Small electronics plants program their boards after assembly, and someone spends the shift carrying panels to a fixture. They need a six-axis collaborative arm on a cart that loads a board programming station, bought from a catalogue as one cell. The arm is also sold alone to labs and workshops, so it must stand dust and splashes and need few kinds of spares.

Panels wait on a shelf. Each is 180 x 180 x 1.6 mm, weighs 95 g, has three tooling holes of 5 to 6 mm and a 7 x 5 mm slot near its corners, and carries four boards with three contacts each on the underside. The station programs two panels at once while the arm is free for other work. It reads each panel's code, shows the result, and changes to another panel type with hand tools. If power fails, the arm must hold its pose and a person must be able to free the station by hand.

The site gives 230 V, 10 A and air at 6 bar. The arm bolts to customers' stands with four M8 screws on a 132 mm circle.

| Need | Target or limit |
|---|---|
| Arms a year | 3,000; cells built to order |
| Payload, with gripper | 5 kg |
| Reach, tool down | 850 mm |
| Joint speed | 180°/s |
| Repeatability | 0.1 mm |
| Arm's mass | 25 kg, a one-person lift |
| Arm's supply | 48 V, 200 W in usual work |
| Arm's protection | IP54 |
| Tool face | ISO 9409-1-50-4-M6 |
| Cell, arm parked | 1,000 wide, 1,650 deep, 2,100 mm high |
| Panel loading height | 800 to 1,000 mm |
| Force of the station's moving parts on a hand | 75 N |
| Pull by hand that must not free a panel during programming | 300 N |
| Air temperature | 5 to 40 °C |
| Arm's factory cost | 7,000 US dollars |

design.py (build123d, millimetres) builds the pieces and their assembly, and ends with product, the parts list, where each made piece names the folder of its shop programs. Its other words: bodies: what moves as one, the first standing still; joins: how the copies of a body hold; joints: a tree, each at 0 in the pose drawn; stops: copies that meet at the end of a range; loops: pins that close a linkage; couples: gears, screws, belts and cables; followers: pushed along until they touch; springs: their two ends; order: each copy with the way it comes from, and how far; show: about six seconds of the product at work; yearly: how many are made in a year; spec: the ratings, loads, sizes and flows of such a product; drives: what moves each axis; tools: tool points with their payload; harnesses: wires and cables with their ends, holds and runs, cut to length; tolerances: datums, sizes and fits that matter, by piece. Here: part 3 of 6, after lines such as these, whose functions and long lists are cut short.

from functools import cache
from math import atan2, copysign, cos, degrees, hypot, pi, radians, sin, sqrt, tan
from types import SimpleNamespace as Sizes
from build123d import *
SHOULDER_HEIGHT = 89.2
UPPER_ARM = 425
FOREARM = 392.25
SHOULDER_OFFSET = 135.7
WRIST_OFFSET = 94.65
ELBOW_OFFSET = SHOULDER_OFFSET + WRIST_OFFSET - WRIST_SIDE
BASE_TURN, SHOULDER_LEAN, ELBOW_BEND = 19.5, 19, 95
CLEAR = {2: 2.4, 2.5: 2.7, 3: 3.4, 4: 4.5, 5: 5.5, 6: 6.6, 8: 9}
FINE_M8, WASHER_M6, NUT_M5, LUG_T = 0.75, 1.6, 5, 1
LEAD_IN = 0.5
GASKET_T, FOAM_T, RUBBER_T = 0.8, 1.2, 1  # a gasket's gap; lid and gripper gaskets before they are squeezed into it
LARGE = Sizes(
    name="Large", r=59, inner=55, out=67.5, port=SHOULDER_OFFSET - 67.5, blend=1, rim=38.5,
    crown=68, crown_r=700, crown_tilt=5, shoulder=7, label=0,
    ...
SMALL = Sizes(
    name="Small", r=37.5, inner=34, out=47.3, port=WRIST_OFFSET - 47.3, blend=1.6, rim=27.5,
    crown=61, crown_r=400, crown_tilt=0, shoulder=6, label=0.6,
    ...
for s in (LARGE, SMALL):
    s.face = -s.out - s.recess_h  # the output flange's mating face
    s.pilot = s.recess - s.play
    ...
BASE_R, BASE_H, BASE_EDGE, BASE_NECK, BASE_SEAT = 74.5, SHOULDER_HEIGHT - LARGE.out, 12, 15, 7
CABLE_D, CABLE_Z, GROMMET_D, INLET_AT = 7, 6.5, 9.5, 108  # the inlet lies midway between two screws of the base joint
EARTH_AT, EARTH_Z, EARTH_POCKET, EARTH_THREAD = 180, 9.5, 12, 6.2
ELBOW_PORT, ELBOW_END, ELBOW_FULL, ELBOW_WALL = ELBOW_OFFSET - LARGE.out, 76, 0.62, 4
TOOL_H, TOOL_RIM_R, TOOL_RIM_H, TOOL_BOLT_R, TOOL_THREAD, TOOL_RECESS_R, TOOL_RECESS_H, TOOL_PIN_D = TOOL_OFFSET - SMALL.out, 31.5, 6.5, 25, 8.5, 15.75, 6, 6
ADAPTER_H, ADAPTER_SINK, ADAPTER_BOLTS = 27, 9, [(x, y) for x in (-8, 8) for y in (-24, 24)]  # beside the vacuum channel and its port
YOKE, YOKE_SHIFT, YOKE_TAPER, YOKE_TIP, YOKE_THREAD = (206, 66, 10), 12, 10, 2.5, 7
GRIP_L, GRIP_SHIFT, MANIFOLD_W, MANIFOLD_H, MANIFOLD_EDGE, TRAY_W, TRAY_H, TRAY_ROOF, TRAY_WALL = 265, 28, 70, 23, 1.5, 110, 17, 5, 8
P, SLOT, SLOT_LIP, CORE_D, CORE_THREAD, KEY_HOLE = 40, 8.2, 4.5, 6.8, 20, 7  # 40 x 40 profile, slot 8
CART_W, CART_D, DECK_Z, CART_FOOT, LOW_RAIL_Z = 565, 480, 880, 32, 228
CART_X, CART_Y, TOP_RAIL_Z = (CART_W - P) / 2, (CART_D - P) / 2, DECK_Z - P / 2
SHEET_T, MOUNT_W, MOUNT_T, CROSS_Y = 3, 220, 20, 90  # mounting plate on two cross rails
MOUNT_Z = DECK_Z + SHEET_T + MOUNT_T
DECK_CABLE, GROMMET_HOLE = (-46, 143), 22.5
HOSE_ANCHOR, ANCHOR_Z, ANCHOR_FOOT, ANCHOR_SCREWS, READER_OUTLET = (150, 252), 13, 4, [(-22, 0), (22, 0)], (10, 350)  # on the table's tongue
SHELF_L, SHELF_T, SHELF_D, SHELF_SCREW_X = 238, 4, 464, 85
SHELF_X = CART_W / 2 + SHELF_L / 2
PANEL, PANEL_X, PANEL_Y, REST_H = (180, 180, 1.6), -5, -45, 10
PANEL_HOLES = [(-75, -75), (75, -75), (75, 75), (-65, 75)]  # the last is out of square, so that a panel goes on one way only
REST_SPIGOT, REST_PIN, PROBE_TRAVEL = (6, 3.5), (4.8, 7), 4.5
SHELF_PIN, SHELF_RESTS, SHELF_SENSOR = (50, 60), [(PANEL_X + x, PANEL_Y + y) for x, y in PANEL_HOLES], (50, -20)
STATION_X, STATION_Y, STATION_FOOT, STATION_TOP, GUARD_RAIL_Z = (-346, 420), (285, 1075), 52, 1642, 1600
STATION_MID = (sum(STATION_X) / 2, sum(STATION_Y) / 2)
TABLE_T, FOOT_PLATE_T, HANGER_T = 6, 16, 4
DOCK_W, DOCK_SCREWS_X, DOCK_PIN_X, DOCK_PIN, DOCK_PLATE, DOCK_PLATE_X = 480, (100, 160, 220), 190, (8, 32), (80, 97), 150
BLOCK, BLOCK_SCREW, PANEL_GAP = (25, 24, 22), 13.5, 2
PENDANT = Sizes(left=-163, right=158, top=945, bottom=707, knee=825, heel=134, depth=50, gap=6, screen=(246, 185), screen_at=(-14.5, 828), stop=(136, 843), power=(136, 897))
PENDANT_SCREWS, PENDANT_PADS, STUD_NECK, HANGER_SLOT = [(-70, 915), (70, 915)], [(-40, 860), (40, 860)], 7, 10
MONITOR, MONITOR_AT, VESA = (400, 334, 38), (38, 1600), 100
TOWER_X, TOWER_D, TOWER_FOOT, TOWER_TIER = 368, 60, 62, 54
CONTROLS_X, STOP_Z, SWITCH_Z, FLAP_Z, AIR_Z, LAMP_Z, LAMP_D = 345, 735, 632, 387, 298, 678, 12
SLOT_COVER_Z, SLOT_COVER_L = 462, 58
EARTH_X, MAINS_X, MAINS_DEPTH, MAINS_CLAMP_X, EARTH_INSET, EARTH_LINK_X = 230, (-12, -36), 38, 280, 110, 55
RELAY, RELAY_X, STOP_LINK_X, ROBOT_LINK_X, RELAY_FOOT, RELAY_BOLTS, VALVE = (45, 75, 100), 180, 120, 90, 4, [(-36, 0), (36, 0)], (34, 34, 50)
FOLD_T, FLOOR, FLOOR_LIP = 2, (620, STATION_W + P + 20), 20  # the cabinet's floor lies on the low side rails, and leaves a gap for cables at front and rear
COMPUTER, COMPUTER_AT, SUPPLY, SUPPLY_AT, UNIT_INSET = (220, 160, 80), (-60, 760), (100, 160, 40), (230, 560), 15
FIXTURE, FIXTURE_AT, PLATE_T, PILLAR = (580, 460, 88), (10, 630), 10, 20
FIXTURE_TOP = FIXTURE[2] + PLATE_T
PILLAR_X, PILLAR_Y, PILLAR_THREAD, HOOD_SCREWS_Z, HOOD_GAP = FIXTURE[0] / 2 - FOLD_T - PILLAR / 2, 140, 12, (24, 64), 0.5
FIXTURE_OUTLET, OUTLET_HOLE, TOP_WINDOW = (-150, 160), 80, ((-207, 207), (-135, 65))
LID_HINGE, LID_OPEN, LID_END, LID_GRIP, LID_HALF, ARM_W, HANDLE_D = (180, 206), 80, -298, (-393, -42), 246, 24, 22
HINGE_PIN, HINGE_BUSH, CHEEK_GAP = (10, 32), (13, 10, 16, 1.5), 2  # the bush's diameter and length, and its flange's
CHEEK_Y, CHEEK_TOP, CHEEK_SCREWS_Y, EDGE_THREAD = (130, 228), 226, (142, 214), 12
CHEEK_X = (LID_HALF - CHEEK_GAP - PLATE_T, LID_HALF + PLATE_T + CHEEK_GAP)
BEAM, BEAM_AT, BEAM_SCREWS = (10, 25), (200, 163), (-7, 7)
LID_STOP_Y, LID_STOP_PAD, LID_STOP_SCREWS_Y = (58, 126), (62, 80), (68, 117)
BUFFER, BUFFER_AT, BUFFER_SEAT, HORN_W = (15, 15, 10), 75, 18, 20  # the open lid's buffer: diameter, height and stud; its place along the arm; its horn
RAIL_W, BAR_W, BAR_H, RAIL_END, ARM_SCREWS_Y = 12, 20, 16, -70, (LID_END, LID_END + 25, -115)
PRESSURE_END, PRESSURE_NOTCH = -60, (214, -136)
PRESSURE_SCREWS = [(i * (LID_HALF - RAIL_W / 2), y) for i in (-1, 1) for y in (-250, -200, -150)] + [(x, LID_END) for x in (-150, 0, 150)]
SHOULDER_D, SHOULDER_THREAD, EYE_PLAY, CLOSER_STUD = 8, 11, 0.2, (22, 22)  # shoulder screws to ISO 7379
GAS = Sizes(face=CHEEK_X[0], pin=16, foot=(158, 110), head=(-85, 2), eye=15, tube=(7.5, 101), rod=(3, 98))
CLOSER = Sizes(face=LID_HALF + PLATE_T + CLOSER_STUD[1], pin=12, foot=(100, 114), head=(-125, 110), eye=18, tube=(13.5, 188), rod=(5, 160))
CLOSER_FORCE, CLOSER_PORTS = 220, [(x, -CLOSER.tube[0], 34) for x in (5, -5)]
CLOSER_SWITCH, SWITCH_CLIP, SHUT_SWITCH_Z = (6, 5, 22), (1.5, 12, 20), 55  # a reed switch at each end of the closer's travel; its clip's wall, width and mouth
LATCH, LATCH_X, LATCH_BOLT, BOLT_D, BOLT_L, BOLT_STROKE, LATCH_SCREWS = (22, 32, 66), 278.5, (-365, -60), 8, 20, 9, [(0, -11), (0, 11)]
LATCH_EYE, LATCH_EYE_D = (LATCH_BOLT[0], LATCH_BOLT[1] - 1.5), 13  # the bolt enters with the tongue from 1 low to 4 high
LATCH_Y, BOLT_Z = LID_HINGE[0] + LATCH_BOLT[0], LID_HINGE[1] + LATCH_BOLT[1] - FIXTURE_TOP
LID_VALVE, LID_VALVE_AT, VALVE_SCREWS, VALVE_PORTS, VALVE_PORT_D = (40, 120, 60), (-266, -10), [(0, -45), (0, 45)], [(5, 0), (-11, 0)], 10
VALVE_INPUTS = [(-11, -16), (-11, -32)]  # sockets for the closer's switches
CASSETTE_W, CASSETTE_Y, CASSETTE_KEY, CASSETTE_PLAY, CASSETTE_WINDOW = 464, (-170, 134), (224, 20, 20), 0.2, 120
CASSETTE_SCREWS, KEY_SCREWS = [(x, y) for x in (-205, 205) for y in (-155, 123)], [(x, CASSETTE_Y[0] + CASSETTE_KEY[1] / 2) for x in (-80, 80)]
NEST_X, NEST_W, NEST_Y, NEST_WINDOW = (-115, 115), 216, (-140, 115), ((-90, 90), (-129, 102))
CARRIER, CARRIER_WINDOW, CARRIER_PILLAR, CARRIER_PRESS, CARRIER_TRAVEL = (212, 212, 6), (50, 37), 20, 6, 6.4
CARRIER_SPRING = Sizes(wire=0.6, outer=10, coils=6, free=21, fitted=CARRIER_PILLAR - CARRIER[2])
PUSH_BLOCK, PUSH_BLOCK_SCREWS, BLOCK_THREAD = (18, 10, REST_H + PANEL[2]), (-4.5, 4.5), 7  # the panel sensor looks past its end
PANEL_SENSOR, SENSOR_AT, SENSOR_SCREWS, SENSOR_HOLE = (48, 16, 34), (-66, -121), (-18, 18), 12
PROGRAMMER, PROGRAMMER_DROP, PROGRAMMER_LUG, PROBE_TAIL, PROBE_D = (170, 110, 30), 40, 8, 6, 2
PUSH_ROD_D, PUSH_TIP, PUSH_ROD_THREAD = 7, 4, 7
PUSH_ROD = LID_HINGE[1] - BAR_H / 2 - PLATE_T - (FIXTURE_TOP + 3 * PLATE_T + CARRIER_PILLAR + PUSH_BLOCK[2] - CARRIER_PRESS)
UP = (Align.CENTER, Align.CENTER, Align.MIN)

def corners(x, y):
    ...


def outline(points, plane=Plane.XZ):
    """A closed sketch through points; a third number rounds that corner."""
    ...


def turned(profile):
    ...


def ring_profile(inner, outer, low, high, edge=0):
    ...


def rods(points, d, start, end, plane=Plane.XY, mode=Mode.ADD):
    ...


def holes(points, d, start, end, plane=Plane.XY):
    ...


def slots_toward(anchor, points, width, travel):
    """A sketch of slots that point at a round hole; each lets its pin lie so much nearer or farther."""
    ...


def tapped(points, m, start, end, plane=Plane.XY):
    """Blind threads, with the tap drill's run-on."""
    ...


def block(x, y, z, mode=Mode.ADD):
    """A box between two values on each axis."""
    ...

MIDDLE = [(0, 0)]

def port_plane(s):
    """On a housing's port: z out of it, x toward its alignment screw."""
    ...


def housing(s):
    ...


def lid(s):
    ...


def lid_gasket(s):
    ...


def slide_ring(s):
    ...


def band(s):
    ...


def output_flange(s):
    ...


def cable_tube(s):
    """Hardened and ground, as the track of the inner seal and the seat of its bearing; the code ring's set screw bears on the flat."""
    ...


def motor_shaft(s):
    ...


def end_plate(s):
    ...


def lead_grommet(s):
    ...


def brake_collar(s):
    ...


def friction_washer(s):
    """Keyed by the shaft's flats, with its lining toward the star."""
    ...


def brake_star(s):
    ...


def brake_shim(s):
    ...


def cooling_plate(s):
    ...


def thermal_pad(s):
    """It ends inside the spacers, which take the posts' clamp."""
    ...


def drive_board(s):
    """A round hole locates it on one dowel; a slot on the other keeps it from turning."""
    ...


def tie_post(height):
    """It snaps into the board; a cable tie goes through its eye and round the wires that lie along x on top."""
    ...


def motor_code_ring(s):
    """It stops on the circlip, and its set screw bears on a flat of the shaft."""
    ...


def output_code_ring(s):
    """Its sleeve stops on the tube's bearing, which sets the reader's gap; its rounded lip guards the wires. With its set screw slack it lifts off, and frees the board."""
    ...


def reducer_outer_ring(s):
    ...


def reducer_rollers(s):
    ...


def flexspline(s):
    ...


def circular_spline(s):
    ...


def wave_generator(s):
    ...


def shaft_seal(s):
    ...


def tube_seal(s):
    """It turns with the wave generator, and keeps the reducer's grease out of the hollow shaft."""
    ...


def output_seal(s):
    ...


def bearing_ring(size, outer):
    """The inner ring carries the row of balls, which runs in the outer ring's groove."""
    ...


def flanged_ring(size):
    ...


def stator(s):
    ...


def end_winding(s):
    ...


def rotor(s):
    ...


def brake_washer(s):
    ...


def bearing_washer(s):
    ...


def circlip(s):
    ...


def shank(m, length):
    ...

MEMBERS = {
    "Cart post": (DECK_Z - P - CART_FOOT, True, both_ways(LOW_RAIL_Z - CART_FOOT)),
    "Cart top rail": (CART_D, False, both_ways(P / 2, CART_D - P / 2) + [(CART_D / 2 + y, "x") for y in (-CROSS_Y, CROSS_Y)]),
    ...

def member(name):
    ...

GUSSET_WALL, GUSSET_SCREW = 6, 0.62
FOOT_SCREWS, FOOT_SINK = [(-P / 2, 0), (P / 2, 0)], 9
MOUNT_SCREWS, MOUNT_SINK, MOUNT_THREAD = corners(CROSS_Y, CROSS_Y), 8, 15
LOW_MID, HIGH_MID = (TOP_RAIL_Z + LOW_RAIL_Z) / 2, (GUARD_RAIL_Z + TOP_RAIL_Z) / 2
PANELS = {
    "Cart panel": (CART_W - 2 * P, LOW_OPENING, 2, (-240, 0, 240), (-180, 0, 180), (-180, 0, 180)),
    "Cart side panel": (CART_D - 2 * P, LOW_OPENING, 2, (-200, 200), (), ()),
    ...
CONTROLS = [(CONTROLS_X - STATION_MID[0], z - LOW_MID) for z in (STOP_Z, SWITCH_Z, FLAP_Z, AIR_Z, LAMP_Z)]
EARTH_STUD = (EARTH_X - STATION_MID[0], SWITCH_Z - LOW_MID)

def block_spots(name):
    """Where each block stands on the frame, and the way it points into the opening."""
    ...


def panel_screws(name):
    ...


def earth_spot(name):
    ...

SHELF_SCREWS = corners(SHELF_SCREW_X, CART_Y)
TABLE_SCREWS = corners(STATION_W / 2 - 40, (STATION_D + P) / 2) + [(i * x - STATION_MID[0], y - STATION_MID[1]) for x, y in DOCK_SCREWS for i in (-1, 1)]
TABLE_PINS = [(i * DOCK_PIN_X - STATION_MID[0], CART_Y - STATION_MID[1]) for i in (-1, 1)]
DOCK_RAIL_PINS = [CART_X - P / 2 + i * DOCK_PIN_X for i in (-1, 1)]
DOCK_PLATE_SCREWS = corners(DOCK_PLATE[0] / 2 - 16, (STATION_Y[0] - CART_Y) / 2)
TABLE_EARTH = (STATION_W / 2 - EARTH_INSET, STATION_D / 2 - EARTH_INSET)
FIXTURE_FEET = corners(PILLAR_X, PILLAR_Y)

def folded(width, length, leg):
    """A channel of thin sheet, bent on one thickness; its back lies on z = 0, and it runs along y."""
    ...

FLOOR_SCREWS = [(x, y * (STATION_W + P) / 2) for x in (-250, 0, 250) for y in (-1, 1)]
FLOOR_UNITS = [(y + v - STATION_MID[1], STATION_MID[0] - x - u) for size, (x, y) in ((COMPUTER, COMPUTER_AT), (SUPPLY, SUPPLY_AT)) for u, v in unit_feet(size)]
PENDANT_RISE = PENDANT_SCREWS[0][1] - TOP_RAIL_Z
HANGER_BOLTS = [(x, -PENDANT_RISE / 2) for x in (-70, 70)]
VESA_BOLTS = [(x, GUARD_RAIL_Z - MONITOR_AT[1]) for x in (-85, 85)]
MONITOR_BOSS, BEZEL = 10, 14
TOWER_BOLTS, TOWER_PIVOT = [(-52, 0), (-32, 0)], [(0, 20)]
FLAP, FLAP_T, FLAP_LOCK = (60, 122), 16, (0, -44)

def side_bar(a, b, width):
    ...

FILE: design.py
def window(x, y, r=6):
    with Locations((sum(x) / 2, sum(y) / 2)):
        RectangleRounded(x[1] - x[0], y[1] - y[0], r, mode=Mode.SUBTRACT)


def edge_threads(ys):
    """In the edge that stands on the fixture's top"""
    tapped([(y, PLATE_T / 2) for y in ys], 5, -FIXTURE_TOP, -FIXTURE_TOP - EDGE_THREAD, Plane.XZ)


HOOD = (FIXTURE[0], FIXTURE[2] - HOOD_GAP, FIXTURE[1] / 2 - HOOD_GAP)
HOOD_HOLES = [(z - HOOD[1] / 2, FIXTURE[1] / 2 - PILLAR_Y) for z in HOOD_SCREWS_Z]


def make_fixture_hood():
    """The front or the rear half of the case's wall."""
    with BuildPart() as piece:
        folded(*HOOD)
        holes(HOOD_HOLES, CLEAR[4], -HOOD[0], HOOD[0], Plane.YZ)
    return piece.part


def make_fixture_pillar():
    with BuildPart() as piece:
        Box(PILLAR, PILLAR, FIXTURE[2], align=UP)
        tapped(MIDDLE, 6, 0, PILLAR_THREAD)
        tapped(MIDDLE, 6, FIXTURE[2], FIXTURE[2] - PILLAR_THREAD)
        tapped([(0, z) for z in HOOD_SCREWS_Z], 4, PILLAR / 2, PILLAR / 2 - PILLAR_THREAD, Plane.YZ)
    return piece.part


CHEEK_SCREWS = [(i * (x + PLATE_T / 2), y) for i in (-1, 1) for x in CHEEK_X for y in CHEEK_SCREWS_Y]
LID_STOP_SCREWS = [(i * (LID_HALF + PLATE_T / 2), y) for i in (-1, 1) for y in LID_STOP_SCREWS_Y]

LATCH_SPOTS = [(i * LATCH_X, LATCH_Y) for i in (-1, 1)]
LATCH_HOLES = [(x + u, y + v) for x, y in LATCH_SPOTS for u, v in LATCH_SCREWS]
VALVE_HOLES, PORT_HOLES = ([(LID_VALVE_AT[0] + u, LID_VALVE_AT[1] + v) for u, v in points] for points in (VALVE_SCREWS, VALVE_PORTS + VALVE_INPUTS))
TOP_HOLES = [(FIXTURE_FEET, CLEAR[6]), (CHEEK_SCREWS + LID_STOP_SCREWS, CLEAR[5]), (LATCH_HOLES + VALVE_HOLES, CLEAR[4]), (LATCH_SPOTS, 13), (PORT_HOLES, VALVE_PORT_D + 1)]
TOP_THREADS = [(CASSETTE_SCREWS + KEY_SCREWS, 6)]


def make_fixture_top():
    with BuildPart() as piece:
        with BuildSketch():
            RectangleRounded(*FIXTURE[:2], 2 * FOLD_T)
            window(*TOP_WINDOW)
        extrude(amount=PLATE_T)
        for points, d in TOP_HOLES + TOP_THREADS:
            holes(points, d, 0, PLATE_T)
    return piece.part


BEAM_HOLES = [(BEAM_AT[0], BEAM_AT[1] + z) for z in BEAM_SCREWS]


def make_hinge_cheek():
    """Two make a fork; the inner one also takes the beam and a gas spring."""
    front, rear = CHEEK_Y
    with BuildPart() as piece:
        extrude(outline([(front, FIXTURE_TOP), (rear, FIXTURE_TOP), (rear, CHEEK_TOP, 12), (front + 28, CHEEK_TOP, 12), (front, FIXTURE_TOP + 40, 12)], Plane.XY), PLATE_T, dir=(0, 0, 1))
        holes([LID_HINGE], HINGE_PIN[0], 0, PLATE_T)
        holes(BEAM_HOLES, CLEAR[5], 0, PLATE_T)
        holes([GAS.foot], 6, 0, PLATE_T)
        edge_threads(CHEEK_SCREWS_Y)
    return piece.part


def end_threads(half, threads, m):
    """In both ends of a bar along x."""
    for i in (-1, 1):
        tapped(threads, m, i * half, i * (half - EDGE_THREAD), Plane.YZ)


def make_hinge_beam():
    with BuildPart() as piece:
        Box(2 * CHEEK_X[0], *BEAM)
        end_threads(CHEEK_X[0], [(0, z) for z in BEAM_SCREWS], 5)
    return piece.part


# On the lid stop: z points at the open lid's arm, and x along that arm to the hinge.
BUFFER_PLANE = Plane(Pos(*LID_HINGE, PLATE_T / 2) * Rot(0, 0, -LID_OPEN) * Pos(-BUFFER_AT, ARM_W / 2 + BUFFER[1]) * Rot(90, 0, 0))


def make_lid_stop():
    """The shut lid's arm lies on its pad. Its horn stands in the fork behind the hinge, and carries the open lid's buffer. The left one also carries the closer's foot."""
    (front, slope), rear, top, sill = LID_STOP_Y, CHEEK_Y[1], LID_HINGE[1] - ARM_W / 2, FIXTURE_TOP + 30
    head = [tuple(BUFFER_PLANE.from_local_coords((side * BUFFER_SEAT / 2, 0, z)))[:2] for side, z in ((-1, -HORN_W), (-1, 0), (1, 0))]
    horn = [(rear, CHEEK_TOP, 12), (*head[0], 3), *head[1:], (rear - HORN_W, CHEEK_TOP + HORN_W, 12), (rear - HORN_W, sill, 12)]
    with BuildPart() as piece:
        extrude(outline([(front, FIXTURE_TOP), (rear, FIXTURE_TOP), *horn, (slope, sill, 6), (LID_STOP_PAD[1], top, 3), (LID_STOP_PAD[0], top, 3)], Plane.XY), PLATE_T, dir=(0, 0, 1))
        holes([CLOSER.foot], CLEAR[6], 0, PLATE_T)
        edge_threads(LID_STOP_SCREWS_Y)
        tapped(MIDDLE, 4, 0, -EDGE_THREAD, BUFFER_PLANE)
    return piece.part


def make_lid_buffer():
    d, h, stud = BUFFER
    return turned([*shank(4, stud), (d / 2, 0), (d / 2, h, 1), (0, h)])


def make_closer_stud():
    return turned(ring_profile(3, CLOSER_STUD[0] / 2, 0, CLOSER_STUD[1]))


ARM_HOLES = [(y, 0) for y in ARM_SCREWS_Y]


def lid_arm(lever):
    y, z = CLOSER.head
    with BuildPart() as piece:
        with BuildSketch():
            side_bar((0, 0), (LID_END, 0), ARM_W)
            if lever:
                Polygon((y - 28, 0), (y + 28, 0), (y + ARM_W / 2, z), (y - ARM_W / 2, z), align=None)
                with Locations(CLOSER.head):
                    Circle(ARM_W / 2)
        extrude(amount=PLATE_T)
        holes(MIDDLE, HINGE_BUSH[0], 0, PLATE_T)
        holes(ARM_HOLES + [CLOSER.head] * lever, CLEAR[6], 0, PLATE_T)
    return piece.part


def make_lid_lever_arm():
    return lid_arm(True)


def make_lid_arm():
    return lid_arm(False)


def make_hinge_bush():
    """Its flange lies on z = 0."""
    (d, length, flange, t), bore = HINGE_BUSH, HINGE_PIN[0] / 2 + 0.025
    return turned([(bore, t - length), (d / 2 - 0.3, t - length), (d / 2 + 0.015, t - length + LEAD_IN), (d / 2 + 0.015, 0), (flange / 2, 0), (flange / 2, t), (bore, t)])


HANDLE_HOLES = [*ARM_HOLES[:2], LID_GRIP]


def make_handle_arm():
    """Its tongue takes the latch's bolt. The closer pulls at the left only, so the right tongue stands about 2.5 higher."""
    with BuildPart() as piece:
        with BuildSketch():
            side_bar(*ARM_HOLES[:2], ARM_W + 2)
            side_bar(ARM_HOLES[0], LID_GRIP, HANDLE_D)
            side_bar((LATCH_BOLT[0], LATCH_BOLT[1] / 2), LATCH_EYE, HANDLE_D - 1)
        extrude(amount=PLATE_T)
        holes(HANDLE_HOLES, CLEAR[6], 0, PLATE_T)
        holes([LATCH_EYE], LATCH_EYE_D, 0, PLATE_T)
    return piece.part


def make_handle_bar():
    half = LID_HALF + PLATE_T
    with BuildPart() as piece:
        rods(MIDDLE, HANDLE_D, -half, half, Plane.YZ)
        end_threads(half, MIDDLE, 6)
    return piece.part


BAR_THREADS = [(x, 0) for x, y in PRESSURE_SCREWS if y == LID_END]
RAIL_Y, RAIL_THREADS, RAIL_CROSS = (LID_END + BAR_W / 2, RAIL_END), [(0, y) for x, y in PRESSURE_SCREWS if x > 0 and y != LID_END], [*ARM_HOLES[1:], GAS.head]


def make_pressure_bar():
    with BuildPart() as piece:
        Box(2 * LID_HALF, BAR_W, BAR_H)
        end_threads(LID_HALF, MIDDLE, 6)
        holes(BAR_THREADS, 4, -BAR_H, BAR_H)
    return piece.part


def make_lid_rail():
    with BuildPart() as piece:
        block((-RAIL_W / 2, RAIL_W / 2), RAIL_Y, (-BAR_H / 2, BAR_H / 2))
        holes(RAIL_CROSS, 6, -RAIL_W, RAIL_W, Plane.YZ)
        holes(RAIL_THREADS, 4, -BAR_H, BAR_H)
    return piece.part


# In each nest
NEST_SCREWS, NEST_PILLARS, PUSH_BLOCKS, PROBE_GROUPS, PROGRAMMER_FEET = corners(99, 60), corners(40, 96), corners(80, 96.5), corners(40, 40), corners(72, 40)
NEST_PROBES = [(x + k, y) for x, y in PROBE_GROUPS for k in (-5, 0, 5)]
# Four push rods land on each carrier's blocks, and four on its panel, beside the probes; the spare holes are for other panels.
PUSH_RODS = [(nest + x, y - LID_HINGE[0]) for nest in NEST_X for x, y in PUSH_BLOCKS + corners(40, 46)]
SPARE_RODS = [(x, y) for x in (-175, -115, 0, 115, 175) for y in range(-260, -100, 35)]
PRESSURE_HOLES = [(PRESSURE_SCREWS, CLEAR[4]), (PUSH_RODS + SPARE_RODS, CLEAR[3])]


def make_pressure_plate():
    """The load presses it against the lid's rails. Its rear corners leave room for the gas springs."""
    edge, (x, y) = LID_HALF - 0.5, PRESSURE_NOTCH
    half = [(edge, LID_END - BAR_W / 2, 2), (edge, y, 2), (x, y, 8), (x, PRESSURE_END, 8)]
    with BuildPart() as piece:
        extrude(outline(half + [(-u, v, r) for u, v, r in half[::-1]], Plane.XY), PLATE_T, dir=(0, 0, 1))
        for points, d in PRESSURE_HOLES:
            holes(points, d, 0, PLATE_T)
    return piece.part


def push_rod_profile():
    return [(0, -PUSH_ROD), (PUSH_TIP / 2, -PUSH_ROD), (PUSH_ROD_D / 2, 8 - PUSH_ROD), (PUSH_ROD_D / 2, 0), (0, 0)]


def make_push_rod():
    with BuildPart() as piece:
        revolve(outline(push_rod_profile()), Axis.Z)
        tapped(MIDDLE, 3, 0, -PUSH_ROD_THREAD)
    return piece.part


def strut_half(s, r, length, rod=0):
    """One end of a strut, along z from the eye on its pin; the tube is bored for the rod."""
    half, neck = s.pin / 2 - EYE_PLAY, s.eye - 2
    rods(MIDDLE, s.eye, -half, half, Plane.YZ)
    rods(MIDDLE, 2 * s.rod[0], 0, neck)
    rods(MIDDLE, 2 * r, neck, length)
    holes(MIDDLE, SHOULDER_D + 0.1, -half, half, Plane.YZ)
    if rod:
        holes(MIDDLE, 2 * rod + 0.1, neck + 2, length)


def make_gas_spring():
    with BuildPart() as piece:
        strut_half(GAS, *GAS.tube, GAS.rod[0])
    return piece.part


def make_gas_spring_rod():
    with BuildPart() as piece:
        strut_half(GAS, *GAS.rod)
    return piece.part


def make_lid_closer():
    """An air cylinder with both ports in its rear cap."""
    _, y, z = CLOSER_PORTS[0]
    with BuildPart() as piece:
        strut_half(CLOSER, *CLOSER.tube, CLOSER.rod[0])
        block((-10, 10), (y - 0.5, y + 6), (z - 6, z + 6))
    return piece.part


def make_lid_closer_rod():
    with BuildPart() as piece:
        strut_half(CLOSER, *CLOSER.rod)
    return piece.part


def make_closer_switch():
    """Its spring clip grips the barrel; the switch lies on the side of the ports."""
    (w, h, length), (t, wide, mouth), r = CLOSER_SWITCH, SWITCH_CLIP, CLOSER.tube[0]
    with BuildPart() as piece:
        revolve(outline(ring_profile(r, r + t, -wide / 2, wide / 2)), Axis.Z)
        block((-mouth / 2, mouth / 2), (0, r + t), (-wide / 2, wide / 2), Mode.SUBTRACT)
        block((-w / 2, w / 2), (-r - 0.1, -r - h), (-length / 2, length / 2))
    return piece.part


def make_lid_latch():
    """Its bolt comes out along +x."""
    w, d, h = LATCH
    with BuildPart() as piece:
        extrude(outline([(-d / 2, 0), (d / 2, 0), (d / 2, h, 8), (-d / 2, h, 8)], Plane.YZ), w / 2, both=True)
        holes([(0, BOLT_Z)], BOLT_D + 0.1, w / 2, w / 2 - BOLT_L, Plane.YZ)
        holes(LATCH_SCREWS, 4, 0, EDGE_THREAD)
    return piece.part


def make_latch_bolt():
    return turned([(0, -BOLT_L), (BOLT_D / 2, -BOLT_L), (BOLT_D / 2, -2), (BOLT_D / 2 - 1.5, 0), (0, 0)])


def make_lid_valve():
    """It hangs under the fixture's top, and its two outlets and two input sockets reach up through it"""
    w, d, h = LID_VALVE
    with BuildPart() as piece:
        block((-w / 2, w / 2), (-d / 2, d / 2), (-h, 0))
        rods(VALVE_PORTS + VALVE_INPUTS, VALVE_PORT_D, 0, PLATE_T + 4)
        holes(VALVE_SCREWS, 4, 0, -EDGE_THREAD)
    return piece.part


# ---------------------------------------------------------------- the fixture's cassette
def in_nests(points):
    return [(nest + x, y) for nest in NEST_X for x, y in points]


CASSETTE_THREADS = [(in_nests(NEST_SCREWS + PROGRAMMER_FEET), 6)]
CASSETTE_HOLES = [(CASSETTE_SCREWS, CLEAR[6])]


def make_cassette_plate():
    """The notch in its front edge fits over the key."""
    (front, rear), x, y = CASSETTE_Y, CASSETTE_KEY[0] / 2 + CASSETTE_PLAY, CASSETTE_Y[0] + CASSETTE_KEY[1]
    half = [(x, y), (x, front, 2), (CASSETTE_W / 2, front, 4), (CASSETTE_W / 2, rear, 4)]
    with BuildPart() as piece:
        with BuildSketch():
            add(outline(half + [(-u, *rest) for u, *rest in half[::-1]], Plane.XY))
            with Locations(*in_nests(MIDDLE)):
                RectangleRounded(CASSETTE_WINDOW, CASSETTE_WINDOW, 6, mode=Mode.SUBTRACT)
        extrude(amount=PLATE_T, dir=(0, 0, 1))
        for points, d in [*CASSETTE_HOLES, *CASSETTE_THREADS, (in_nests([SENSOR_AT]), SENSOR_HOLE + 2)]:
            holes(points, d, 0, PLATE_T)
    return piece.part


def make_cassette_key():
    with BuildPart() as piece:
        Box(*CASSETTE_KEY, align=UP)
        holes([(x, 0) for x, _ in KEY_SCREWS], CLEAR[6], 0, CASSETTE_KEY[2])
    return piece.part


def nest_outline():
    with Locations((0, sum(NEST_Y) / 2)):
        RectangleRounded(NEST_W, NEST_Y[1] - NEST_Y[0], 4)


def make_nest_frame():
    """It leaves room for the probes' tails."""
    with BuildPart() as piece:
        with BuildSketch():
            nest_outline()
            window(*NEST_WINDOW)
        extrude(amount=PLATE_T)
        holes(NEST_SCREWS, CLEAR[6], 0, PLATE_T)
    return piece.part


SENSOR_THREADS = [(SENSOR_AT[0] + x, SENSOR_AT[1]) for x in SENSOR_SCREWS]


def make_probe_plate():
    with BuildPart() as piece:
        with BuildSketch():
            nest_outline()
        extrude(amount=PLATE_T)
        for points, d in ((NEST_SCREWS, CLEAR[6]), (NEST_PILLARS, 6), (SENSOR_THREADS, 4), ([SENSOR_AT], SENSOR_HOLE), (NEST_PROBES, PROBE_D)):
            holes(points, d, 0, PLATE_T)
    return piece.part


def make_spring_probe():
    """Its tip stands clear of the raised panel; the shut lid presses it in by two thirds of its stroke."""
    tip, r = CARRIER_PILLAR + REST_H - CARRIER_PRESS + PROBE_TRAVEL, PROBE_D / 2 + 0.03
    return turned([(0, -PLATE_T - PROBE_TAIL), (r, -PLATE_T - PROBE_TAIL), (r, 0), (1.4, 0), (1.4, tip - 7), (0.5, tip - 7), (0.5, tip - 1), (0, tip)])


BLOCK_HOLES, CARRIER_BORE = [(x + u, y) for x, y in PUSH_BLOCKS for u in PUSH_BLOCK_SCREWS], SHOULDER_D + 0.2
CARRIER_FLOAT = 0.6  # each way in the carrier's slots


def carrier_slots():
    """The carrier grows more with heat than the probe plate: it has one round hole, beside the panel's round pin, and three slots."""
    return slots_toward(NEST_PILLARS[0], NEST_PILLARS[1:], CARRIER_BORE, CARRIER_FLOAT)


def make_panel_carrier():
    """It slides on four shoulder screws, and the probes reach up through its windows."""
    size, spot = CARRIER_WINDOW
    with BuildPart() as piece:
        with BuildSketch():
            RectangleRounded(*CARRIER[:2], 6)
            with Locations(*corners(spot, spot)):
                RectangleRounded(size, size, 6, mode=Mode.SUBTRACT)
            add(carrier_slots(), mode=Mode.SUBTRACT)
        extrude(amount=CARRIER[2])
        for points, d in ((NEST_PILLARS[:1], CARRIER_BORE), (PANEL_HOLES, REST_SPIGOT[0]), (BLOCK_HOLES, CLEAR[3])):
            holes(points, d, 0, CARRIER[2])
    return piece.part


def make_carrier_spring():
    c = CARRIER_SPRING
    return turned(ring_profile(c.outer / 2 - c.wire, c.outer / 2, 0, c.fitted))


def make_push_block():
    """Its top is level with the panel's. It is cut lying on its side."""
    length, t, h = PUSH_BLOCK
    with BuildPart() as piece:
        extrude(outline([(-length / 2, 0), (length / 2, 0), (length / 2, h, 3), (-length / 2, h, 3)], Plane.XY), t, dir=(0, 0, 1))
        tapped([(x, t / 2) for x in PUSH_BLOCK_SCREWS], 3, 0, -BLOCK_THREAD, Plane.XZ)
    return piece.part


def make_panel_sensor():
    """Its lens looks along +y, at the panel's edge."""
    w, d, h = PANEL_SENSOR
    with BuildPart() as piece:
        Box(w, d, h, align=UP)
        chamfer(piece.edges().filter_by(Axis.Y).group_by(Axis.Z)[-1], 4)
        for i in (-1, 1):
            block((i * (SENSOR_SCREWS[1] - 5), i * w), (-d, d), (PLATE_T, 2 * h), Mode.SUBTRACT)
        holes([(x, 0) for x in SENSOR_SCREWS], CLEAR[4], 0, PLATE_T)
        holes([(0, CARRIER_PILLAR + REST_H)], 5, -d / 2, 1 - d / 2, Plane.XZ)
    return piece.part


def make_programmer():
    """It hangs on four standoffs, with its channels' sockets under the probes"""
    w, d, h = PROGRAMMER
    with BuildPart() as piece:
        block((-w / 2, w / 2), (-d / 2, d / 2), (-h, 0))
        holes(PROGRAMMER_FEET, CLEAR[6], -h, 0)
        holes(PROGRAMMER_FEET, 11, -h, -PROGRAMMER_LUG)
    return piece.part


# ---------------------------------------------------------------- pieces that share a shape
def make_station_front_post():
    return member("Station front post")


def make_station_leg():
    return member("Station leg")


def make_station_rear_post():
    return member("Station rear post")


def make_station_rail():
    return member("Station rail")


def make_station_side_rail():
    return member("Station side rail")


def make_cart_post():
    return member("Cart post")


def make_cart_rail():
    return member("Cart rail")


def make_cart_dock_rail():
    with BuildPart() as piece:
        add(member("Cart dock rail"))
        holes([(0, z) for z in DOCK_RAIL_PINS], DOCK_PIN[0], -P, P, Plane.YZ)
    return piece.part


def make_cart_side_rail():
    return member("Cart side rail")


def make_cart_top_rail():
    return member("Cart top rail")


def make_shelf_rail():
    return member("Shelf rail")


def make_large_housing():
    return housing(LARGE)


def make_large_motor_shaft():
    return motor_shaft(LARGE)


def make_large_end_plate():
    return end_plate(LARGE)


def make_large_stator():
    return stator(LARGE)


def make_large_rotor():
    return rotor(LARGE)


def make_large_front_bearing_outer():
    return bearing_ring(LARGE.front, outer=True)


def make_large_front_bearing_inner():
    return bearing_ring(LARGE.front, outer=False)


def make_large_rear_bearing_outer():
    return bearing_ring(LARGE.rear, outer=True)


def make_large_rear_bearing_inner():
    return bearing_ring(LARGE.rear, outer=False)


def make_large_reducer_outer_ring():
    return reducer_outer_ring(LARGE)


def make_large_flexspline():
    return flexspline(LARGE)


def make_large_circular_spline():
    return circular_spline(LARGE)


def make_large_wave_generator():
    return wave_generator(LARGE)


def make_large_cooling_plate():
    return cooling_plate(LARGE)


def make_large_drive_board():
    return drive_board(LARGE)


def make_large_output_flange():
    return output_flange(LARGE)


def make_large_cable_tube():
    return cable_tube(LARGE)


def make_large_brake_star():
    return brake_star(LARGE)


def make_large_brake_shim():
    return brake_shim(LARGE)


def make_large_brake_washer():
    return brake_washer(LARGE)


def make_large_shaft_seal():
    return shaft_seal(LARGE)


def make_large_end_winding():
    return end_winding(LARGE)


def make_large_bearing_washer():
    return bearing_washer(LARGE)


def make_large_lead_grommet():
    return lead_grommet(LARGE)


def make_large_reducer_rollers():
    return reducer_rollers(LARGE)


def make_large_output_seal():
    return output_seal(LARGE)


def make_large_brake_collar():
    return brake_collar(LARGE)


def make_large_circlip():
    return circlip(LARGE)


def make_large_motor_code_ring():
    return motor_code_ring(LARGE)


def make_large_tube_bearing_outer():
    return flanged_ring(LARGE.tube_bearing)


def make_large_tube_bearing_inner():
    return bearing_ring(LARGE.tube_bearing, False)


def make_large_tube_seal():
    return tube_seal(LARGE)


def make_large_friction_washer():
    return friction_washer(LARGE)


def make_large_tie_post():
    return tie_post(LARGE.tie_h)


def make_large_thermal_pad():
    return thermal_pad(LARGE)


def make_large_output_code_ring():
    return output_code_ring(LARGE)


def make_small_housing():
    return housing(SMALL)


def make_small_motor_shaft():
    return motor_shaft(SMALL)


def make_small_end_plate():
    return end_plate(SMALL)


def make_small_stator():
    return stator(SMALL)


def make_small_rotor():
    return rotor(SMALL)


def make_small_front_bearing_outer():
    return bearing_ring(SMALL.front, outer=True)


def make_small_front_bearing_inner():
    return bearing_ring(SMALL.front, outer=False)


def make_small_rear_bearing_outer():
    return bearing_ring(SMALL.rear, outer=True)


def make_small_rear_bearing_inner():
    return bearing_ring(SMALL.rear, outer=False)


def make_small_reducer_outer_ring():
    return reducer_outer_ring(SMALL)


def make_small_flexspline():
    return flexspline(SMALL)


def make_small_circular_spline():
    return circular_spline(SMALL)


def make_small_wave_generator():
    return wave_generator(SMALL)


def make_small_cooling_plate():
    return cooling_plate(SMALL)


def make_small_drive_board():
    return drive_board(SMALL)


def make_small_output_flange():
    return output_flange(SMALL)


def make_small_cable_tube():
    return cable_tube(SMALL)


def make_small_brake_star():
    return brake_star(SMALL)


def make_small_brake_shim():
    return brake_shim(SMALL)


def make_small_brake_washer():
    return brake_washer(SMALL)


def make_small_shaft_seal():
    return shaft_seal(SMALL)


def make_small_end_winding():
    return end_winding(SMALL)


def make_small_bearing_washer():
    return bearing_washer(SMALL)


def make_small_lead_grommet():
    return lead_grommet(SMALL)


def make_small_reducer_rollers():
    return reducer_rollers(SMALL)


def make_small_output_seal():
    return output_seal(SMALL)


def make_small_brake_collar():
    return brake_collar(SMALL)


def make_small_circlip():
    return circlip(SMALL)


def make_small_motor_code_ring():
    return motor_code_ring(SMALL)


def make_small_tube_bearing_outer():
    return flanged_ring(SMALL.tube_bearing)


def make_small_tube_bearing_inner():
    return bearing_ring(SMALL.tube_bearing, False)


def make_small_tube_seal():
    return tube_seal(SMALL)


def make_small_friction_washer():
    return friction_washer(SMALL)


def make_small_tie_post():
    return tie_post(SMALL.tie_h)


def make_small_thermal_pad():
    return thermal_pad(SMALL)


def make_small_output_code_ring():
    return output_code_ring(SMALL)


def make_large_slide_ring():
    return slide_ring(LARGE)


def make_large_band():
    return band(LARGE)


def make_small_slide_ring():
    return slide_ring(SMALL)


def make_small_band():
    return band(SMALL)


def make_large_lid_gasket():
    return lid_gasket(LARGE)


def make_large_lid():
    return lid(LARGE)


def make_small_lid_gasket():
    return lid_gasket(SMALL)


def make_small_lid():
    return lid(SMALL)


# ---------------------------------------------------------------- the pose
def frame(parent, origin, x, z):
    return parent * Plane(origin, x, z).location


def at(place, *point):
    return [round(v, 4) for v in (place * Pos(*point)).position]


def way(place, *direction):
    return [round(v, 7) for v in (place * Pos(*direction)).position - place.position]


FLIP = Rot(180, 0, 0)
WORLD = Pos(0, 0, 0)
BASE = Pos(0, 0, MOUNT_Z)
INLET = frame(BASE * Rot(0, 0, INLET_AT), (BASE_R, 0, CABLE_Z), (0, 1, 0), (1, 0, 0))
BASE_EARTH = BASE * Rot(0, 0, EARTH_AT) * Pos(LARGE.bolt_r, 0, EARTH_Z)
H1 = BASE * Pos(0, 0, SHOULDER_HEIGHT) * Rot(0, 0, BASE_TURN)
H2 = frame(H1, (SHOULDER_OFFSET, 0, 0), (0, 0, 1), (1, 0, 0)) * Rot(0, 0, -SHOULDER_LEAN)
H3 = H2 * Pos(UPPER_ARM, 0, 0) * Rot(0, 0, 180)
ELBOW = H3 * Pos(0, 0, -ELBOW_OFFSET) * Rot(0, 0, 180 - ELBOW_BEND)
H4 = frame(ELBOW, (FOREARM, 0, 0), (-1, 0, 0), (0, 0, -1))
H5 = frame(H4 * Rot(0, 0, 90 - SHOULDER_LEAN - ELBOW_BEND), (0, 0, -WRIST_OFFSET), (0, 0, 1), (1, 0, 0))
H6 = frame(H5, (0, 0, -WRIST_OFFSET), (0, 0, 1), (0, -1, 0))
TOOL = Pos(at(H6, 0, 0, -SMALL.out))
ADAPTER = TOOL * Pos(0, 0, -TOOL_H)
MANIFOLD = ADAPTER * Pos(0, 0, -ADAPTER_H - YOKE[2])
TRAY = MANIFOLD * Pos(0, 0, -MANIFOLD_H - GASKET_T)
HOUSINGS, JOINT_SIZES = (H1, H2, H3, H4, H5, H6), (LARGE,) * 3 + (SMALL,) * 3
PORTS = [h * port_plane(s).location for h, s in zip(HOUSINGS, JOINT_SIZES)]
# The port that each joint's output flange is bolted into.
MATES = (BASE * Pos(0, 0, BASE_H), PORTS[0], ELBOW * Pos(0, 0, ELBOW_PORT) * Rot(0, 0, 180), PORTS[4], PORTS[5], TOOL)
AXES = ("base", "shoulder", "elbow", "wrist 1", "wrist 2", "wrist 3")
PAST_POST = (-85, 37.5, -24.5, 13, 0, 0)  # the arm clear of the station
LINKS = ("cell", "shoulder link", "upper arm", "forearm", "first wrist link", "second wrist link", "tool")

# ---------------------------------------------------------------- copies, joins and order of assembly
PLACES, BODIES = {}, {link: [] for link in LINKS}
JOINS, JOINTS, LOOPS, COUPLES, FOLLOWERS, DRIVES, STOPS, SPRINGS, ORDER = [], [], [], [], [], [], [], [], []
BONDS = {}  # earth straps, each between two terminals or studs


def copy(piece, place, body="cell", join=None):
    """Places one copy on a body and gives its name; join: the copy that holds it, and how."""
    PLACES.setdefault(piece, []).append(place)
    name = f"{piece}-{len(PLACES[piece])}"
    BODIES.setdefault(body, []).append(name)
    if join:
        JOINS.append([name, *join])
    return name


def pattern(piece, place, points, z, body="cell", turn=WORLD, join=None):
    return [copy(piece, place * Pos(x, y, z) * turn, body, join) for x, y in points]


def put(names, place=None, travel=0, turn=0):
    """A step: the copies come along the place's z (from below if travel is negative), and are then turned home."""
    step = {"put": [names] if isinstance(names, str) else names}
    if travel:
        step.update({"from": way(place, 0, 0, copysign(1, travel)), "travel": abs(travel)})
    if turn:
        step["turn"] = {"at": at(place, 0, 0, 0), "axis": way(place, 0, 0, 1), "angle": turn}
    return step


def group(name, steps):
    return {"group": name, "steps": steps}


def copies(piece, shape):
    return [place * shape for place in PLACES[piece]]


# The frames. A rail carries a button screw in each end, whose head slides down the post's slot.
ALONG_X, ALONG_Y, FRONT = Rot(0, 90, 0), Rot(-90, 0, 0), Rot(90, 0, 0)


def rail(piece, place, comes, travel):
    name, ends = copy(piece, place), (place * Pos(0, 0, -SLOT_LIP) * FLIP, place * Pos(0, 0, MEMBERS[piece][0] + SLOT_LIP))
    label = name.lower().replace("-", " ")
    return [group(label, [put(name), *[put(copy("Button screw M8x20", end), end, 25) for end in ends]]), put("@" + label, comes, travel)]


def cap(on, place):
    ORDER.append(put(copy("Profile cap", place, join=(on, "press")), place, 15))


def slot_nuts(spots):
    for spot in spots:
        ORDER.append(put(copy("Slot nut", spot), spot, 12, 90))


def slot_screws(spots, grip, screw="Button screw M6x12"):
    for spot in spots:
        ORDER.append(put(copy(screw, spot * Pos(0, 0, grip)), spot, int(screw.split("x")[1]) + 1))


def bolt_on(piece, place, points, grip, screw="Button screw M6x12"):
    """A plate on slots that run along its x."""
    spots = [place * Pos(x, y, 0) for x, y in points]
    slot_nuts(spots)
    ORDER.append(put(copy(piece, place), place, 60))
    slot_screws(spots, grip, screw)


def brace(piece, corner, leg):
    spots = (frame(corner, (0, 0, -GUSSET_SCREW * leg), (0, 0, 1), (1, 0, 0)), frame(corner, (GUSSET_SCREW * leg, 0, 0), (1, 0, 0), (0, 0, -1)))
    slot_nuts(spots)
    ORDER.append(put(copy(piece, corner), corner * Rot(0, 135, 0), 40))
    slot_screws(spots, GUSSET_WALL, "Button screw M6x16")

def clad(piece, place, side=1, strap=None):
    """A panel on its blocks; place is the middle of the opening, and side the way out along its z. A strap earths it to the post beside it."""
    (w, _, t), out = PANELS[piece][:3], BLOCK[2] / 2
    for (u, v), (du, dv) in block_spots(piece):
        spot = frame(place, (u, v, 0), (dv, -du, 0), (du, dv, 0))
        ORDER.append(put(copy("Panel block", spot, join=(member_at(spot * Pos(0, 0, -P / 2)), "clamp")), spot, 12, 90))
    name = copy(piece, place * Pos(0, 0, out if side > 0 else -out - t))
    if strap:
        seat, steps = earth_stud(frame(place, (*earth_spot(piece), side * (out + t)), (1, 0, 0), (0, 0, side)), t)
        BONDS[strap + " earth"] = (in_slot("Earth terminal", frame(place, (w / 2, 0, 0), (0, side, 0), (-1, 0, 0))), seat)
        ORDER.append(group(strap.lower(), [put(name), *steps]))
        name = "@" + strap.lower()
    ORDER.append(put(name, place, 20 * side))
    ORDER.append(put(pattern("Button screw M5x12", place, panel_screws(piece), side * (out + t), turn=WORLD if side > 0 else FLIP), place, 14 * side))


def member_at(spot):
    for piece, (length, _, _) in MEMBERS.items():
        for k, place in enumerate(PLACES.get(piece, [])):
            p = (place.inverse() * spot).position
            if hypot(p.X, p.Y) < 0.1 and 0 < p.Z < length:
                return f"{piece}-{k + 1}"


def through_panel(piece, place, t, nut="Panel nut", also=(), reach=40):
    ORDER.append(put([copy(part, place) for part in (piece, *also)], place, reach))
    ORDER.append(put(copy(nut, place * Pos(0, 0, -t) * FLIP), place, -reach))


def in_slot(piece, spot):
    name = copy(piece, spot, join=(member_at(spot * Pos(0, 0, -P / 2)), "clamp"))
    ORDER.append(put(name, spot, 12, 90))
    return name


def earth_stud(place, t):
    """A screw through a sheet: the first nut's teeth cut through the coating, and the second holds the lug. Gives the first nut, and the steps."""
    nuts = [copy("Flange nut", place * Pos(0, 0, -t - z) * FLIP) for z in (0, NUT_M5 + LUG_T)]
    return nuts[0], [put(copy("Button screw M5x16", place), place, 20), *[put(nut, place, -20) for nut in nuts]]


def build_station():
    (left, right), (front, back), (mid_x, mid_y) = STATION_X, STATION_Y, STATION_MID
    feet = [(Pos(x + i * P / 2, y, 0) * Rot(0, 0, 90 - 90 * i), post) for y, post in ((front, "Station front post"), (back, "Station rear post")) for x, i in ((left, 1), (right, -1))]
    for k, (spot, post) in enumerate(feet):
        under = STATION_FOOT - FOOT_PLATE_T
        ORDER.append(group(f"station upright {k + 1}", [
            put(copy("Foot plate", spot * Pos(0, 0, under))),
            put(copy(post, spot * Pos(-P / 2, 0, STATION_FOOT)), WORLD, 20),
            put(copy("Station leg", spot * Pos(P / 2, 0, STATION_FOOT)), spot * ALONG_X, 50),
            put(pattern("Button screw M8x20", spot, FOOT_SCREWS, under + FOOT_SINK, turn=FLIP), WORLD, -25),
            put(copy("Station foot", spot), WORLD, -20)]))
        ORDER.append(put(f"@station upright {k + 1}", WORLD, 50 * bool(k)))
    for z in (LOW_RAIL_Z, TOP_RAIL_Z, GUARD_RAIL_Z):
        for y in STATION_Y if z < GUARD_RAIL_Z else (back,):
            ORDER.extend(rail("Station rail", Pos(left + P / 2, y, z) * ALONG_X, WORLD, STATION_TOP + P - z))
        for x in STATION_X:
            ORDER.extend(rail("Station side rail", Pos(x, front + P / 2, z) * ALONG_Y, WORLD, STATION_TOP + P - z))
    for k, (spot, post) in enumerate(feet):
        brace("Leg gusset", spot * Pos(P, 0, LOW_RAIL_Z - P / 2), P)
        cap(f"{post}-{k % 2 + 1}", spot * Pos(-P / 2, 0, STATION_FOOT + MEMBERS[post][0]))
    facade = Pos(mid_x, front, LOW_MID) * FRONT
    clad("Station front panel", facade)
    t = PANELS["Station front panel"][2]
    stop, switch, flap, air, lamp = (facade * Pos(u, v, BLOCK[2] / 2 + t) for u, v in CONTROLS)
    through_panel("Mains lamp", lamp, t, "Lamp nut")
    through_panel("Station stop plate", stop, t, "Station stop block", ["Station stop button"])
    through_panel("Switch plate", switch, t, "Switch block", ["Switch knob"])
    through_panel("Service flap", flap, t)
    ORDER.append(put(pattern("Flap lock", flap, [FLAP_LOCK], FLAP_T), flap, 15))
    through_panel("Air coupling", air, t, "Dump valve")
    ORDER.extend(earth_stud(facade * Pos(*EARTH_STUD, BLOCK[2] / 2 + t), t)[1])
    in_slot("Earth terminal", frame(WORLD, (right - P / 2, front, SWITCH_Z), (0, 0, 1), (-1, 0, 0)))
    for x in MAINS_X:
        in_slot("Cable clamp", Pos(MAINS_CLAMP_X + x, front + P / 2, LOW_RAIL_Z) * ALONG_Y)
    bolt_on("Safety relay", Pos(RELAY_X, front, DECK_Z - P) * FLIP, RELAY_BOLTS, RELAY_FOOT)
    ORDER.append(put(copy("Switch label", switch * Pos(0, -44, 0), join=("Station front panel-1", "glue")), switch, 20))
    ORDER.append(put(copy("Slot cover", Pos(left, front - P / 2, SLOT_COVER_Z) * FRONT, join=("Station front post-1", "snap")), FRONT, 10))
    for x, side in ((left, -1), (right, 1)):
        clad("Side guard", Pos(x, mid_y, HIGH_MID) * Plane.YZ.location, side)


def close_station():
    """What shuts the station's sides and back, once the fixture is screwed down."""
    front, back = STATION_Y
    table = Pos(*STATION_MID, DECK_Z + TABLE_T) * Pos(*TABLE_EARTH) * Rot(0, 0, 90)
    seat, steps = earth_stud(table, TABLE_T)
    ORDER.extend(steps)
    BONDS["Table earth"] = (in_slot("Earth terminal", frame(WORLD, (table.position.X, back - P / 2, TOP_RAIL_Z), (-1, 0, 0), (0, -1, 0))), seat)
    BONDS["Cart earth"] = [in_slot("Earth terminal", frame(WORLD, (i * EARTH_LINK_X, y, LOW_RAIL_Z - P / 2), (i, 0, 0), (0, 0, -1))) for i, y in ((1, front), (-1, CART_Y))][::-1]
    floor = Pos(*STATION_MID, LOW_RAIL_Z + P / 2) * Rot(0, 0, 90)
    spots = [floor * Pos(x, y, 0) for x, y in FLOOR_SCREWS]
    slot_nuts(spots)
    ORDER.append(group("floor", [
        put(copy("Station floor", floor)),
        put([copy(piece, Pos(*spot, LOW_RAIL_Z + P / 2 + FOLD_T)) for piece, spot in (("Station computer", COMPUTER_AT), ("Power supply", SUPPLY_AT))], WORLD, 20),
        put(pattern("Cap screw M4x10", floor, FLOOR_UNITS, 0, turn=FLIP), WORLD, -15)]))
    ORDER.append({"put": ["@floor"], "path": [[0, 0, 10], [-FLOOR[1] - P, 0, 0]]})
    slot_screws(spots, FOLD_T, "Button screw M6x10")
    for name, x, side in zip(("Left panel", "Right panel"), STATION_X, (-1, 1)):
        clad("Station side panel", Pos(x, STATION_MID[1], LOW_MID) * Plane.YZ.location, side, name)
    clad("Station rear panel", Pos(STATION_MID[0], back, LOW_MID) * FRONT, -1, "Rear panel")
    bracket = Pos(MONITOR_AT[0], back - P / 2, MONITOR_AT[1]) * FRONT
    bolt_on("Monitor bracket", bracket, VESA_BOLTS, SHEET_T)
    monitor = bracket * Pos(0, 0, SHEET_T)
    ORDER.append(put([copy("Monitor case", monitor), copy("Monitor screen", monitor * Pos(0, 0, MONITOR_BOSS + MONITOR[2] - 5))], monitor, 60))
    ORDER.append(put(pattern("Cap screw M4x10", bracket, corners(VESA / 2, VESA / 2), 0, turn=FLIP), bracket, -12))
    clad("Rear guard", Pos(STATION_MID[0], back, HIGH_MID) * FRONT, -1)
    tower = Pos(TOWER_X, back, GUARD_RAIL_Z + P / 2)
    bolt_on("Tower foot", tower, TOWER_BOLTS, 6, "Button screw M6x16")
    ORDER.append(put(copy("Tower knob", tower), FRONT, 15))
    ORDER.append(put([copy(piece, tower * Pos(0, 0, TOWER_FOOT + k * TOWER_TIER)) for k, piece in enumerate(("Green lamp", "Amber lamp", "Red lamp", "Tower cap"))], tower, 30))


def build_cart():
    ORDER.append(put(pattern("Cart foot", WORLD, corners(CART_X, CART_Y), 0), WORLD, 50))
    ORDER.append(put(pattern("Cart post", WORLD, corners(CART_X, CART_Y), CART_FOOT), WORLD, 30))
    for i in (-1, 1):
        ORDER.extend(rail("Cart rail", Pos(P / 2 - CART_X, i * CART_Y, LOW_RAIL_Z) * ALONG_X, WORLD, DECK_Z - LOW_RAIL_Z))
        ORDER.extend(rail("Cart side rail", Pos(i * CART_X, P / 2 - CART_Y, LOW_RAIL_Z) * ALONG_Y, WORLD, DECK_Z - LOW_RAIL_Z))
    ORDER.append(put(pattern("Button screw M8x20", WORLD, corners(CART_X, CART_Y), DECK_Z - P + SLOT_LIP), WORLD, 25))
    sides = [Pos(x, -CART_D / 2, TOP_RAIL_Z) * ALONG_Y for x in (-CART_X, CART_X)]
    steps = [put([copy("Cart top rail", side) for side in sides])]
    for y in (CART_Y, CROSS_Y, -CROSS_Y, -CART_Y):
        steps += rail("Cart dock rail" if y == CART_Y else "Cart rail", Pos(P / 2 - CART_X, y, TOP_RAIL_Z) * ALONG_X, FRONT, y + CART_D / 2 + P)
    ORDER.extend([group("cart top", steps), put("@cart top", FRONT, CART_D + P)])
    for k, side in enumerate(sides):
        cap(f"Cart top rail-{k + 1}", side * FLIP)
        cap(f"Cart top rail-{k + 1}", side * Pos(0, 0, CART_D))
    clad("Cart panel", Pos(0, -CART_Y, LOW_MID) * FRONT)
    for i in (-1, 1):
        clad("Cart side panel", Pos(i * CART_X, 0, LOW_MID) * Plane.YZ.location, i)
        arm = Pos(CART_W / 2, i * CART_Y, TOP_RAIL_Z) * ALONG_X
        name = copy("Shelf rail", arm)
        ORDER.append(put(name, arm, 30))
        brace("Shelf gusset", Pos(CART_W / 2, i * CART_Y, DECK_Z - P), 2 * P)
        cap(name, arm * Pos(0, 0, SHELF_L))
    deck = Pos(0, 0, DECK_Z)
    spots = [deck * Pos(x, y, 0) for x, y in MOUNT_SCREWS]
    slot_nuts(spots)
    ORDER.extend([put(copy("Deck sheet", deck), WORLD, 30), put(copy("Mounting plate", deck * Pos(0, 0, SHEET_T)), WORLD, 30)])
    slot_screws(spots, SHEET_T + MOUNT_T - MOUNT_SINK, "Cap screw M6x25")
    ORDER.append(put(copy("Deck grommet", deck * Pos(*DECK_CABLE), join=("Deck sheet-1", "snap")), WORLD, 15))
    shelf = Pos(SHELF_X, 0, DECK_Z)
    bolt_on("Shelf plate", shelf, SHELF_SCREWS, SHELF_T)
    ORDER.append(put(pattern("Panel rest", shelf, SHELF_RESTS, SHELF_T) + pattern("Stack pin", shelf, [SHELF_PIN], SHELF_T), WORLD, 20))
    ORDER.append(put(pattern("Hex screw M4x10", shelf, SHELF_RESTS, 0, turn=FLIP) + pattern("Cap screw M4x10", shelf, [SHELF_PIN], 0, turn=FLIP), WORLD, -15))
    through_panel("Shelf sensor", shelf * Pos(*SHELF_SENSOR, SHELF_T), SHELF_T, reach=100)
    ORDER.append(put(copy("Circuit panel", shelf * Pos(PANEL_X, PANEL_Y, SHELF_T + REST_H)), WORLD, 20))
    JOINS.extend(["Circuit panel-1", f"Panel rest-{k + 1}", "rests"] for k in range(4))
    hanger = Pos(0, -CART_D / 2, TOP_RAIL_Z + PENDANT_RISE / 2) * FRONT
    bolt_on("Pendant hanger", hanger, HANGER_BOLTS, HANGER_T)
    p = PENDANT
    face = Pos(0, -CART_D / 2 - HANGER_T - p.gap - p.depth, 0) * FRONT
    parts = (("Pendant case", WORLD), ("Pendant screen", Pos(*p.screen_at, -4)), ("Stop collar", Pos(*p.stop)), ("Stop button", Pos(*p.stop)), ("Power button", Pos(*p.power)),
             ("Pendant gland", Pos(p.screen_at[0], p.bottom, -p.depth / 2) * FRONT))
    ORDER.append(group("pendant", [put([copy(piece, face * offset, "pendant") for piece, offset in parts]),
                                   put(pattern("Pendant stud", face, PENDANT_SCREWS, -p.depth - p.gap, "pendant", FLIP), face, -15)]))
    ORDER.append({"put": ["@pendant"], "path": [[0, 0, 25], [0, -40, 0]]})
    JOINTS.append({"name": "pendant", "type": "slide", "on": "cell", "moves": "pendant", "at": at(hanger, 0, PENDANT_RISE / 2, 0), "axis": [0, 0, 1], "range": [0, HANGER_SLOT - 1], "lifts_off": True})
    STOPS.append({"joint": "pendant", "at": 0, "between": ["Pendant stud-1", "Pendant hanger-1"]})
    bolt_on("Station table", Pos(*STATION_MID, DECK_Z), TABLE_SCREWS, TABLE_T, "Button screw M6x16")
    # With the table screwed tight, both dowel holes are drilled and reamed H7 through table and rail together; the two then stay a pair.
    pins = pattern("Dowel 8x32", Pos(*STATION_MID, DECK_Z), TABLE_PINS, TABLE_T - DOCK_PIN[1])
    JOINS.extend([pin, on, "press"] for pin in pins for on in ("Station table-1", "Cart dock rail-1"))
    ORDER.append(put(pins, WORLD, 40))
    anchor = Pos(*HOSE_ANCHOR, DECK_Z + TABLE_T)
    ORDER.extend([put(copy("Conduit clamp", anchor), WORLD, 20), put(pattern("Button screw M5x12", anchor, ANCHOR_SCREWS, ANCHOR_FOOT), WORLD, 15),
                  put(copy("Table grommet", Pos(*READER_OUTLET, DECK_Z), join=("Station table-1", "snap")), WORLD, 15)])
    for i in (-1, 1):
        bolt_on("Dock plate", Pos(i * DOCK_PLATE_X, (CART_Y + STATION_Y[0]) / 2, LOW_RAIL_Z - P / 2) * FLIP, DOCK_PLATE_SCREWS, TABLE_T, "Button screw M6x16")


UNIT = Pos(*FIXTURE_AT, DECK_Z + TABLE_T)
TOP, LID = UNIT * Pos(0, 0, FIXTURE_TOP), UNIT * Pos(0, *LID_HINGE) * Rot(-LID_OPEN, 0, 0)
SIDES = (("left", -1), ("right", 1))


def side_plate(parent, side, x):
    """Where a side plate stands, with its inner face so far from the middle."""
    return parent * Pos(min(side * x, side * (x + PLATE_T)), 0, 0) * Plane.YZ.location


def outward(parent, side, x, point):
    """On a face so far from the middle, with z pointing out of the fixture."""
    return parent * Pos(side * x, *point) * Rot(0, 90 * side, 0)


def screw_in(piece, spots, body="cell"):
    return [put(copy(piece, spot, body), spot, int(piece.split("x")[1]) + 1) for spot in spots]


def closer_stud(parent, point, body):
    seat = outward(parent, -1, LID_HALF + PLATE_T, point)
    return [put(copy("Closer stud", seat, body), seat, 10), *screw_in("Cap screw M6x20", [seat * Pos(0, 0, -PLATE_T) * FLIP], body)]
